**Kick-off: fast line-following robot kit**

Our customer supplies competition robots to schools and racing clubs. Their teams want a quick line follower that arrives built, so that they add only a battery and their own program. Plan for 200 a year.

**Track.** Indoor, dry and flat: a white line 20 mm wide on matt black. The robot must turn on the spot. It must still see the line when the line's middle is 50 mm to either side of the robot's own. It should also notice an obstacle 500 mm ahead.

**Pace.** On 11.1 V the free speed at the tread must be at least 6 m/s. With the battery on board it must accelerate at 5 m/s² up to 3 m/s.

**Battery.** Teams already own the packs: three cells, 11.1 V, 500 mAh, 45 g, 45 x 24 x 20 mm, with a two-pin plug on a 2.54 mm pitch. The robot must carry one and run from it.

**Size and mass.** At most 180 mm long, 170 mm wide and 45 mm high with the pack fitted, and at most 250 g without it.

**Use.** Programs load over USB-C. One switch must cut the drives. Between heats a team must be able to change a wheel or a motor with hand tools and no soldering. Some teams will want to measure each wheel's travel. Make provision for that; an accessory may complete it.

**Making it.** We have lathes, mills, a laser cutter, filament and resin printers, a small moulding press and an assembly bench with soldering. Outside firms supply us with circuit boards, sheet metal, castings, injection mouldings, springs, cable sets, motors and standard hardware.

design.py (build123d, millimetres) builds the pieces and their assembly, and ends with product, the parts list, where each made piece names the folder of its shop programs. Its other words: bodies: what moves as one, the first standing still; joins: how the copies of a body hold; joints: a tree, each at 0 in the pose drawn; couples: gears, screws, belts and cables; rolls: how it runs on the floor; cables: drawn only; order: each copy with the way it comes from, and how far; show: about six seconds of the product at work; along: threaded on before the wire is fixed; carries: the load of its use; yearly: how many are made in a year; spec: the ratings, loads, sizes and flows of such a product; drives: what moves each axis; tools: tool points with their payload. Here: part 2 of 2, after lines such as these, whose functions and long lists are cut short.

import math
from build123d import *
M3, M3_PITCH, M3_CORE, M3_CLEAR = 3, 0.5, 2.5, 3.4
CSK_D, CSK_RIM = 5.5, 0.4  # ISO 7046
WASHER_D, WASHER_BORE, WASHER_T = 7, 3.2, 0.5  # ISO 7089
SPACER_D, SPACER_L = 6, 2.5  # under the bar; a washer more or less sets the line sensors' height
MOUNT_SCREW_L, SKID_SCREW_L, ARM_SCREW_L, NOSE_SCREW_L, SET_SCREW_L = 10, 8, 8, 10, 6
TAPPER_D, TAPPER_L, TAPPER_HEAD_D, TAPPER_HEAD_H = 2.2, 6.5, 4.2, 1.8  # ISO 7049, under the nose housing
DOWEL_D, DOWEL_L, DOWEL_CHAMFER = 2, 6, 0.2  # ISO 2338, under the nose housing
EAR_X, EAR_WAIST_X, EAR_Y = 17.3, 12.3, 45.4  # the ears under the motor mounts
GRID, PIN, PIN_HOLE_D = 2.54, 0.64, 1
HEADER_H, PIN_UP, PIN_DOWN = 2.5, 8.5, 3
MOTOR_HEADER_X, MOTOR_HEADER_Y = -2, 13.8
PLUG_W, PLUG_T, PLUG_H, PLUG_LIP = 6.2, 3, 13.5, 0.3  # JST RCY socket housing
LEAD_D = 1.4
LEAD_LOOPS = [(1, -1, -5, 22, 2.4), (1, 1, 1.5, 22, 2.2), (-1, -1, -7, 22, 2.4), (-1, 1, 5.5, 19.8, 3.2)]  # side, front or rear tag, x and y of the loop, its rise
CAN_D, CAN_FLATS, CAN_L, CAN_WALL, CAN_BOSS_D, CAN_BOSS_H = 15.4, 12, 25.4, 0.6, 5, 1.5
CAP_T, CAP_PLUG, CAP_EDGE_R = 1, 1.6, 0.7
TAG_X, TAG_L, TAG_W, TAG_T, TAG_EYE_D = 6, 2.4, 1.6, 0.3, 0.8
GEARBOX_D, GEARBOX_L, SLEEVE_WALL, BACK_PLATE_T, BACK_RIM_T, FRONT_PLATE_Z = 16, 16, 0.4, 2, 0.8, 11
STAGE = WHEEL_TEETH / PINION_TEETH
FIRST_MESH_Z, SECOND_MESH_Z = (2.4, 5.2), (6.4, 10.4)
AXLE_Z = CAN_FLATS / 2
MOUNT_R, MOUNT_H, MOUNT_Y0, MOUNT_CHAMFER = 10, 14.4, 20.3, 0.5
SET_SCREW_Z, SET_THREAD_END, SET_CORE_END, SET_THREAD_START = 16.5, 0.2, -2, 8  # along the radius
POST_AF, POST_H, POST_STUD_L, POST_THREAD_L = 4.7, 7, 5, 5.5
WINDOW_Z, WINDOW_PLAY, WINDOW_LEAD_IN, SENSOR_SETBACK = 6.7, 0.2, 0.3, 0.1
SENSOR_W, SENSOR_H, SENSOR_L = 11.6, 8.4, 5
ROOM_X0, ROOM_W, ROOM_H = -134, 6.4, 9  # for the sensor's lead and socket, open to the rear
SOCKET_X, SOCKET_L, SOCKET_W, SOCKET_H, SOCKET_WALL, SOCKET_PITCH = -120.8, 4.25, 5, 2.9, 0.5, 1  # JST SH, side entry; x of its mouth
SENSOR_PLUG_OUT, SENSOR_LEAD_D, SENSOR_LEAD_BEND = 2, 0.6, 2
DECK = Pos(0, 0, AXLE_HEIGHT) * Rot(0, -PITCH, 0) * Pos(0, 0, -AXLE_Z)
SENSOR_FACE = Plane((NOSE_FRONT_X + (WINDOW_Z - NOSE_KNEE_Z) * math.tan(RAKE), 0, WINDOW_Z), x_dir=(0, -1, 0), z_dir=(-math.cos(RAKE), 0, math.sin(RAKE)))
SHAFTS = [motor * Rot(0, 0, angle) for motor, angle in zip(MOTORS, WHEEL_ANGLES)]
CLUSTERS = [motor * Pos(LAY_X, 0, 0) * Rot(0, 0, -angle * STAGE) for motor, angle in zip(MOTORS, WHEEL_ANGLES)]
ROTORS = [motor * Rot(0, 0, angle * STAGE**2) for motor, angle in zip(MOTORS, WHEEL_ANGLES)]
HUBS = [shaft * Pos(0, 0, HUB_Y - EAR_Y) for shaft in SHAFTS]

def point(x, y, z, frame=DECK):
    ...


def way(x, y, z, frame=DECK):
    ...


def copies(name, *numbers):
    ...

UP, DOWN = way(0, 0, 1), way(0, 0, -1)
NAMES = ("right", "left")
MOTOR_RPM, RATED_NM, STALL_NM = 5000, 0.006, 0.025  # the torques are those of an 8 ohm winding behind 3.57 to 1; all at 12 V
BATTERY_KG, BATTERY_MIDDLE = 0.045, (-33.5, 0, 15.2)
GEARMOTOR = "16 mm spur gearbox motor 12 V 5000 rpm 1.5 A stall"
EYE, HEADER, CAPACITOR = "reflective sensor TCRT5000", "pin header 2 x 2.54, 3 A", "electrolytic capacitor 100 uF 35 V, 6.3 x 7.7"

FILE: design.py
LARGE_SWITCH, SMALL_SWITCH = "slide switch SS-12D10, 3 A", "slide switch JS202011, surface mount"
GEARMOTOR_PARTS = {
    "Motor can": (1, "steel", "nickel steel", 6), "Motor magnet": (2, "ferrite", "dark grey plastic", 1.7), "Brush cap": (1, "steel", "nickel steel", 1.8),
    "Motor brush": (2, "phosphor bronze", "brass", 0.1), "Rotor bush": (2, "sintered bronze", "bronze", 0.2), "Motor rotor": (1, "steel", "copper", 6.8),
    "Gearbox frame": (1, "brass", "nickel steel", 3.7), "Gearbox plate": (1, "brass", "brass", 6.3), "Gearbox sleeve": (1, "steel", "nickel steel", 2.4),
    "Output bush": (1, "sintered bronze", "bronze", 1), "Cluster gear": (1, "brass", "brass", 0.7), "Output shaft": (1, "steel", "steel", 1.6)}

SOLDERED = [*copies("Header pin", *range(1, 7)), *copies("Long sensor pin", 1, 2, 3, 4), *copies("Short sensor pin", 1, 2, 3, 4), "Sensor socket-1",
            "Power switch-1", *copies("Mode switch leg", *range(1, 7)), "Start button-1", "Trimmer-1", *copies("Capacitor base", 1, 2, 3, 4), "Coil-1"]
CASES = [*copies("Header", 1, 2, 3), *copies("Wheel sensor", 1, 2), "Power switch cover-1", *copies("Mode switch", 1, 2), *copies("Mode switch cover", 1, 2),
         *copies("Capacitor", 1, 2, 3, 4)]


def gearmotor(n):
    return [f"{name}-{count * (n - 1) + k + 1}" for name, (count, *_) in GEARMOTOR_PARTS.items() for k in range(count)]


def male(start, end):
    return {"male": True, "d": M3, "pitch": M3_PITCH, "from": [0, 0, start], "to": [0, 0, end]}


def countersunk(kind, length, pitch):
    return {"bought": f"{kind} M3x{length}, cross recess", "material": "steel", "finish": "zinc steel", "threads": [{**male(-CSK_RIM - (CSK_D - M3) / 2, -length), "pitch": pitch}]}


def motor_lead(side, end, bulge_x, bulge_y, rise):
    """From the plug up in a loop, and down to the motor's front or rear tag."""
    tag_y = EAR_Y - CAN_L - CAP_T - TAG_L / 2
    start_x, plug_top = MOTOR_HEADER_X + end * GRID / 2, HEADER_H + PLUG_H
    loop_z = plug_top + rise
    run = Vector(bulge_x - start_x, side * (bulge_y - MOTOR_HEADER_Y), 0)
    return {"d": LEAD_D, "finish": "red plastic" if end > 0 else "black rubber", "through": [
        ["chassis", point(start_x, side * MOTOR_HEADER_Y, plug_top - 3), UP],
        ["chassis", point(start_x, side * MOTOR_HEADER_Y, loop_z), UP],
        ["chassis", point(start_x + run.X / 2, side * MOTOR_HEADER_Y + run.Y / 2, loop_z + run.length / 2), way(*run)],
        ["chassis", point(bulge_x, side * bulge_y, loop_z), DOWN],
        ["chassis", point((bulge_x + end * TAG_X) / 2, side * (tag_y + (bulge_y - tag_y) / 3), MOUNT_H - 1), way((end * TAG_X - bulge_x) / 9, side * (tag_y - bulge_y) / 7.5, -1)],
        ["chassis", point(end * TAG_X, side * tag_y, AXLE_Z + TAG_W / 2), DOWN]]}


def sensor_lead(k, finish):
    """From the sensor in an arch of slack over the socket, out of the housing's rear, and round into the plug."""
    y, r, back = k * SOCKET_PITCH, SENSOR_LEAD_BEND, way(1, 0, 0)
    plug_x, plug_z = SOCKET_X + SENSOR_PLUG_OUT, SOCKET_H / 2
    return {"d": SENSOR_LEAD_D, "finish": finish, "through": [
        ["chassis", point(-y, -3, -SENSOR_SETBACK - SENSOR_L, DECK * SENSOR_FACE.location), way(0, 0, -1, DECK * SENSOR_FACE.location)],
        ["chassis", point(ROOM_X0 + 2 * r, y, 3 * SENSOR_LEAD_D), back],
        ["chassis", point(ROOM_X0 + 3.2 * r, y, ROOM_H / 2), UP],
        ["chassis", point(ROOM_X0 + 4.5 * r, y, ROOM_H - 2 * SENSOR_LEAD_D), back],
        ["chassis", point(plug_x, y, plug_z + 2 * r), back],
        ["chassis", point(plug_x + r, y, plug_z + r), DOWN],
        ["chassis", point(plug_x, y, plug_z), way(-1, 0, 0)]]}


def put(names, direction, travel=20):
    return {"put": names, "from": direction, "travel": travel}


def drive_steps(n):
    saddle = {"group": f"saddle {n}", "steps": [{"put": [f"Motor mount-{n}"]}, put([f"Motor pad-{n}"], DOWN)]}
    return [saddle, put(gearmotor(n), UP), put([f"@saddle {n}"], UP)]


def wheel_steps(n):
    wheel = {"group": f"wheel {n}", "steps": [{"put": [f"Wheel hub-{n}"]}, {"put": [f"Tyre-{n}"], "in_place": "poured"}]}
    return [wheel, put([f"@wheel {n}"], way(0, 0, 1, HUBS[n - 1]), 30), put([f"Set screw-{n}"], way(1, 0, 0, HUBS[n - 1]))]


def skid_steps(n):
    return [{"group": f"skid {n}", "steps": [{"put": [f"Skid screw-{n}"]}, put([f"Skid washer-{n}"], UP), put([f"Skid spacer-{n}"], UP)]}, put([f"@skid {n}"], DOWN)]


product = {
    "name": "Fast line follower robot",
    "yearly": 200,
    "pieces": {
        "Chassis board": {"folder": "chassis_board", "material": "FR4", "finish": "#d8261c plastic"},
        "Motor mount": {"folder": "motor_mount", "material": "PETG", "finish": "black plastic"},
        "Motor pad": {"folder": "motor_pad", "material": "foam", "finish": "black rubber"},
        "Nose housing": {"folder": "nose_housing", "material": "PETG", "finish": "black plastic"},
        "Arm": {"folder": "arm", "material": "acetal (POM)", "finish": "black plastic"},
        "Mirrored arm": {"folder": "mirrored_arm", "material": "acetal (POM)", "finish": "black plastic"},
        "Wheel hub": {"folder": "wheel_hub", "material": "aluminium 6061-T6", "finish": "aluminium",
                      "threads": [{"male": False, "d": M3, "pitch": M3_PITCH, "from": [SET_THREAD_START, 0, SET_SCREW_Z], "to": [SET_THREAD_END, 0, SET_SCREW_Z]}]},
        "Tyre": {"folder": "tyre", "material": "silicone", "finish": "black rubber"},
        **{name: {"bought": GEARMOTOR, "material": material, "finish": finish, "grams": grams} for name, (_, material, finish, grams) in GEARMOTOR_PARTS.items()},
        "Object sensor": {"bought": "infrared object sensor 5 V 15 mA, range 600 mm", "material": "ABS", "finish": "#262626 plastic", "grams": 1.5},
        "Sensor socket": {"bought": "JST SH socket SM03B, 3 poles, side entry", "material": "PA6", "finish": "white plastic", "grams": 0.1},
        "Sensor plug": {"bought": "JST SH plug, 3 poles", "material": "PA6", "finish": "white plastic", "grams": 0.1},
        "Wheel sensor": {"bought": EYE, "material": "PC", "finish": "black plastic", "grams": 0.4},
        "Long sensor pin": {"bought": EYE, "material": "copper", "finish": "tin"},
        "Short sensor pin": {"bought": EYE, "material": "copper", "finish": "tin"},
        "Header": {"bought": HEADER, "material": "PA6", "finish": "black plastic"},
        "Header pin": {"bought": HEADER, "material": "brass", "finish": "tin"},
        "Power switch": {"bought": LARGE_SWITCH, "material": "PA6", "finish": "black plastic", "grams": 1.2},
        "Power switch cover": {"bought": LARGE_SWITCH, "material": "steel", "finish": "nickel steel"},
        "Mode switch": {"bought": SMALL_SWITCH, "material": "PA6", "finish": "black plastic", "grams": 0.2},
        "Mode switch cover": {"bought": SMALL_SWITCH, "material": "steel", "finish": "nickel steel"},
        "Mode switch leg": {"bought": SMALL_SWITCH, "material": "brass", "finish": "tin"},
        "Start button": {"bought": "tactile switch 3 x 4, surface mount", "material": "PA6", "finish": "#f0ece0 plastic", "grams": 0.05},
        "Trimmer": {"bought": "trimmer 10k, 4 mm square, surface mount", "material": "PA6", "finish": "#d8cdb4 plastic", "grams": 0.1},
        "Temperature switch": {"bought": "temperature switch 5 V, set by a resistor, SOT-23-5", "material": "PA6", "finish": "black plastic", "grams": 0.02},
        "Capacitor": {"bought": CAPACITOR, "material": "aluminium", "finish": "aluminium", "grams": 0.5},
        "Capacitor base": {"bought": CAPACITOR, "material": "PA6", "finish": "black plastic"},
        "Coil": {"bought": "shielded inductor 0630, 10 uH 4 A", "material": "ferrite", "finish": "#a39c94 plastic", "grams": 0.8},
        "Motor plug": {"bought": "JST RCY plug, 2 poles, 3 A", "material": "PA6", "finish": "#e8341c plastic", "grams": 0.5},
        "Post": {"bought": f"hexagon standoff M3x{POST_H}, male and female", "material": "brass", "finish": "brass",
                 "threads": [male(0, -POST_STUD_L), {**male(POST_H, POST_H - POST_THREAD_L), "male": False}]},
        "Mount screw": {"bought": f"ISO7045 M3x{MOUNT_SCREW_L}", "finish": "zinc steel"},
        "Skid screw": {"bought": f"ISO7045 M3x{SKID_SCREW_L}", "finish": "zinc steel"},
        "Arm screw": countersunk("countersunk screw ISO 7046", ARM_SCREW_L, M3_PITCH),
        "Nose screw": countersunk("thread-forming countersunk screw DIN 7500", NOSE_SCREW_L, -M3_PITCH),
        "Housing screw": {"bought": f"TAPPING {TAPPER_D}x{TAPPER_L}", "finish": "zinc steel"},
        "Dowel": {"bought": f"ISO2338 {DOWEL_D}x{DOWEL_L}"},
        "Set screw": {"bought": f"ISO4026 M3x{SET_SCREW_L}"},
        "Nut": {"bought": "ISO4032 M3", "finish": "zinc steel"},
        "Skid spacer": {"bought": f"spacer sleeve {WASHER_BORE} x {SPACER_D} x {SPACER_L}", "material": "brass", "finish": "nickel"},
        "Skid washer": {"bought": "ISO7089 M3", "finish": "zinc steel"},
    },
    "bodies": {
        "chassis": ["Chassis board-1"],
        **{f"{name} wheel": [f"Output shaft-{n}", f"Wheel hub-{n}", f"Tyre-{n}", f"Set screw-{n}"] for n, name in enumerate(NAMES, 1)},
        **{f"{name} cluster": [f"Cluster gear-{n}"] for n, name in enumerate(NAMES, 1)},
        **{f"{name} rotor": [f"Motor rotor-{n}"] for n, name in enumerate(NAMES, 1)},
    },
    "joins": [
        *[[part, "Chassis board-1", "solder"] for part in SOLDERED + copies("Temperature switch", 1, 2)],
        # The plugs hold by their sprung contacts, and pull off by hand
        *[[f"{part}-{n}", pin, "press"] for part, count in (("Header", 3), ("Motor plug", 2)) for n in range(1, count + 1) for pin in copies("Header pin", 2 * n - 1, 2 * n)],
        ["Sensor plug-1", "Sensor socket-1", "press"],
        *[[f"Tyre-{n}", f"Wheel hub-{n}", "overmould"] for n in (1, 2)],
        *[[f"Motor pad-{n}", f"Motor mount-{n}", "glue"] for n in (1, 2)],
        *[[dowel, "Nose housing-1", "glue"] for dowel in copies("Dowel", 1, 2)],
        ["Object sensor-1", "Nose housing-1", "glue"],
    ],
    "joints": [{"name": f"{name} {part}", "type": "hinge", "on": "chassis", "moves": f"{name} {part}", "at": point(0, 0, z, places[k]), "axis": [0, -1, 0]}
               for part, places, z in (("wheel", SHAFTS, FRONT_PLATE_Z), ("cluster", CLUSTERS, SECOND_MESH_Z[0]), ("rotor", ROTORS, 0)) for k, name in enumerate(NAMES)],
    "couples": [couple for n, name in enumerate(NAMES, 1) for couple in (
        {"follows": f"{name} cluster", "drive": f"{name} wheel", "ratio": -STAGE, "between": [f"Cluster gear-{n}", f"Output shaft-{n}"]},
        {"follows": f"{name} rotor", "drive": f"{name} cluster", "ratio": -STAGE, "between": [f"Motor rotor-{n}", f"Cluster gear-{n}"]})],
    "drives": [{"joint": f"{name} wheel", "by": [f"Motor can-{n}", f"Motor rotor-{n}"], "rated": RATED_NM, "peak": STALL_NM, "speed": 6 * MOTOR_RPM} for n, name in enumerate(NAMES, 1)],
    "rolls": {"along": [-1, 0, 0], "wheels": [[f"{name} wheel", f"Tyre-{n}"] for n, name in enumerate(NAMES, 1)]},
    "tools": [{"on": "Chassis board-1", "at": point(*BATTERY_MIDDLE), "payload_kg": BATTERY_KG}],
    "carries": [{"on": ["Chassis board-1"], "newtons": 9.8 * BATTERY_KG}],
    # Rails
    #   Battery, 11.1 V 500 mAh, on Header-3: 3 A with both motors stalled. It is taped to the deck for a run
    #   Motor rail, 11.1 V 3 A: through the slow 3 A fuse F1, the reverse-polarity MOSFET Q1 and the power switch SW1, which stops the drives.
    #     The controller U1 reads this rail through a divider, so that firmware can stop before the pack runs flat; a bridge's fault output pulls the reading to zero
    #   Logic rail, 5 V 0.3 A: from the step-down converter U3, or from USB-C for loading firmware.
    #     The converter's loop is trimmed for its ceramic and aluminium capacitors by C36, R42 and C37, under its divider
    #     The TVS array U22, under the socket, clamps its data lines and VBUS
    # Loads and inputs
    #   Right and left motor, 1.5 A at stall: bridges U4 and U5 (6 A, braking too), Header-1 and -2, Motor plug-1 and -2, a red and a black lead each
    #   Motor currents: from each bridge to an analogue input of U1, 0.62 V an ampere. Firmware cuts a motor
    #     that takes 1 A for half a second, or more than its rated 0.36 A for 20 seconds
    #   Temperature switches, on the logic rail: each pulls the enable input of its motor's bridge low when the can is hot.
    #     U1 drives that input only through a resistor, so no program can override the switch
    #   Wheel sensors: through Schmitt buffers to the interrupt pins of U1. They look into the gap between mount and hub, and count once the striped rings,
    #     an accessory, are stuck to the hubs' flat inner faces
    #   Ten line sensors: tracks along the left rail to the multiplexer U2 and to U1
    #   Object sensor: three leads, Sensor plug-1, Sensor socket-1, and a track along the right rail to U1
    "cables": [
        *[motor_lead(*loop) for loop in LEAD_LOOPS],
        *[sensor_lead(k, finish) for k, finish in ((-1, "yellow plastic"), (0, "black rubber"), (1, "red plastic"))],
    ],
    # Set screws, nuts and the screws in the posts go in with medium thread lock, which no join names
    "order": [
        {"put": ["Chassis board-1"]},
        put(copies("Temperature switch", 1, 2), DOWN),
        put(SOLDERED + CASES, UP),
        *drive_steps(1),
        *drive_steps(2),
        # The screws are turned from below, to 0.2 N m; a gripper or flat pliers hold each nut from above, by its flats along x
        put(copies("Mount screw", *range(1, 9)), DOWN),
        put(copies("Nut", *range(1, 9)), UP),
        *wheel_steps(1),
        *wheel_steps(2),
        put(copies("Post", 1, 2), UP),
        put(copies("Nut", 9, 10), DOWN),
        # The sensor's lead goes through the window ahead of it, and out at the rear. It is plugged in last, from the open window of the board
        {"group": "nose", "steps": [{"put": ["Nose housing-1"]}, put(copies("Dowel", 1, 2), DOWN), put(["Object sensor-1"], way(0, 0, 1, DECK * SENSOR_FACE.location))]},
        put(["@nose"], UP),
        put(copies("Housing screw", 1, 2), DOWN),
        put(["Sensor plug-1"], way(1, 0, 0), 6),
        put(["Arm-1", "Mirrored arm-1"], UP),
        put(copies("Arm screw", 1, 2) + copies("Nose screw", 1, 2), UP, 25),
        *skid_steps(1),
        *skid_steps(2),
        put(copies("Nut", 11, 12), UP),
        put(copies("Motor plug", 1, 2), UP),
    ],
    "show": [
        {"move": {"right wheel": 120, "left wheel": -120}, "seconds": 0.8},
        {"move": {"right wheel": -120, "left wheel": 120}, "seconds": 1.2},
        {"move": {"right wheel": 0, "left wheel": 0}, "seconds": 0.8},
        {"move": {"roll": 400}, "seconds": 3},
    ],
    "spec": {"grams": 220, "volts": 11.1},
}
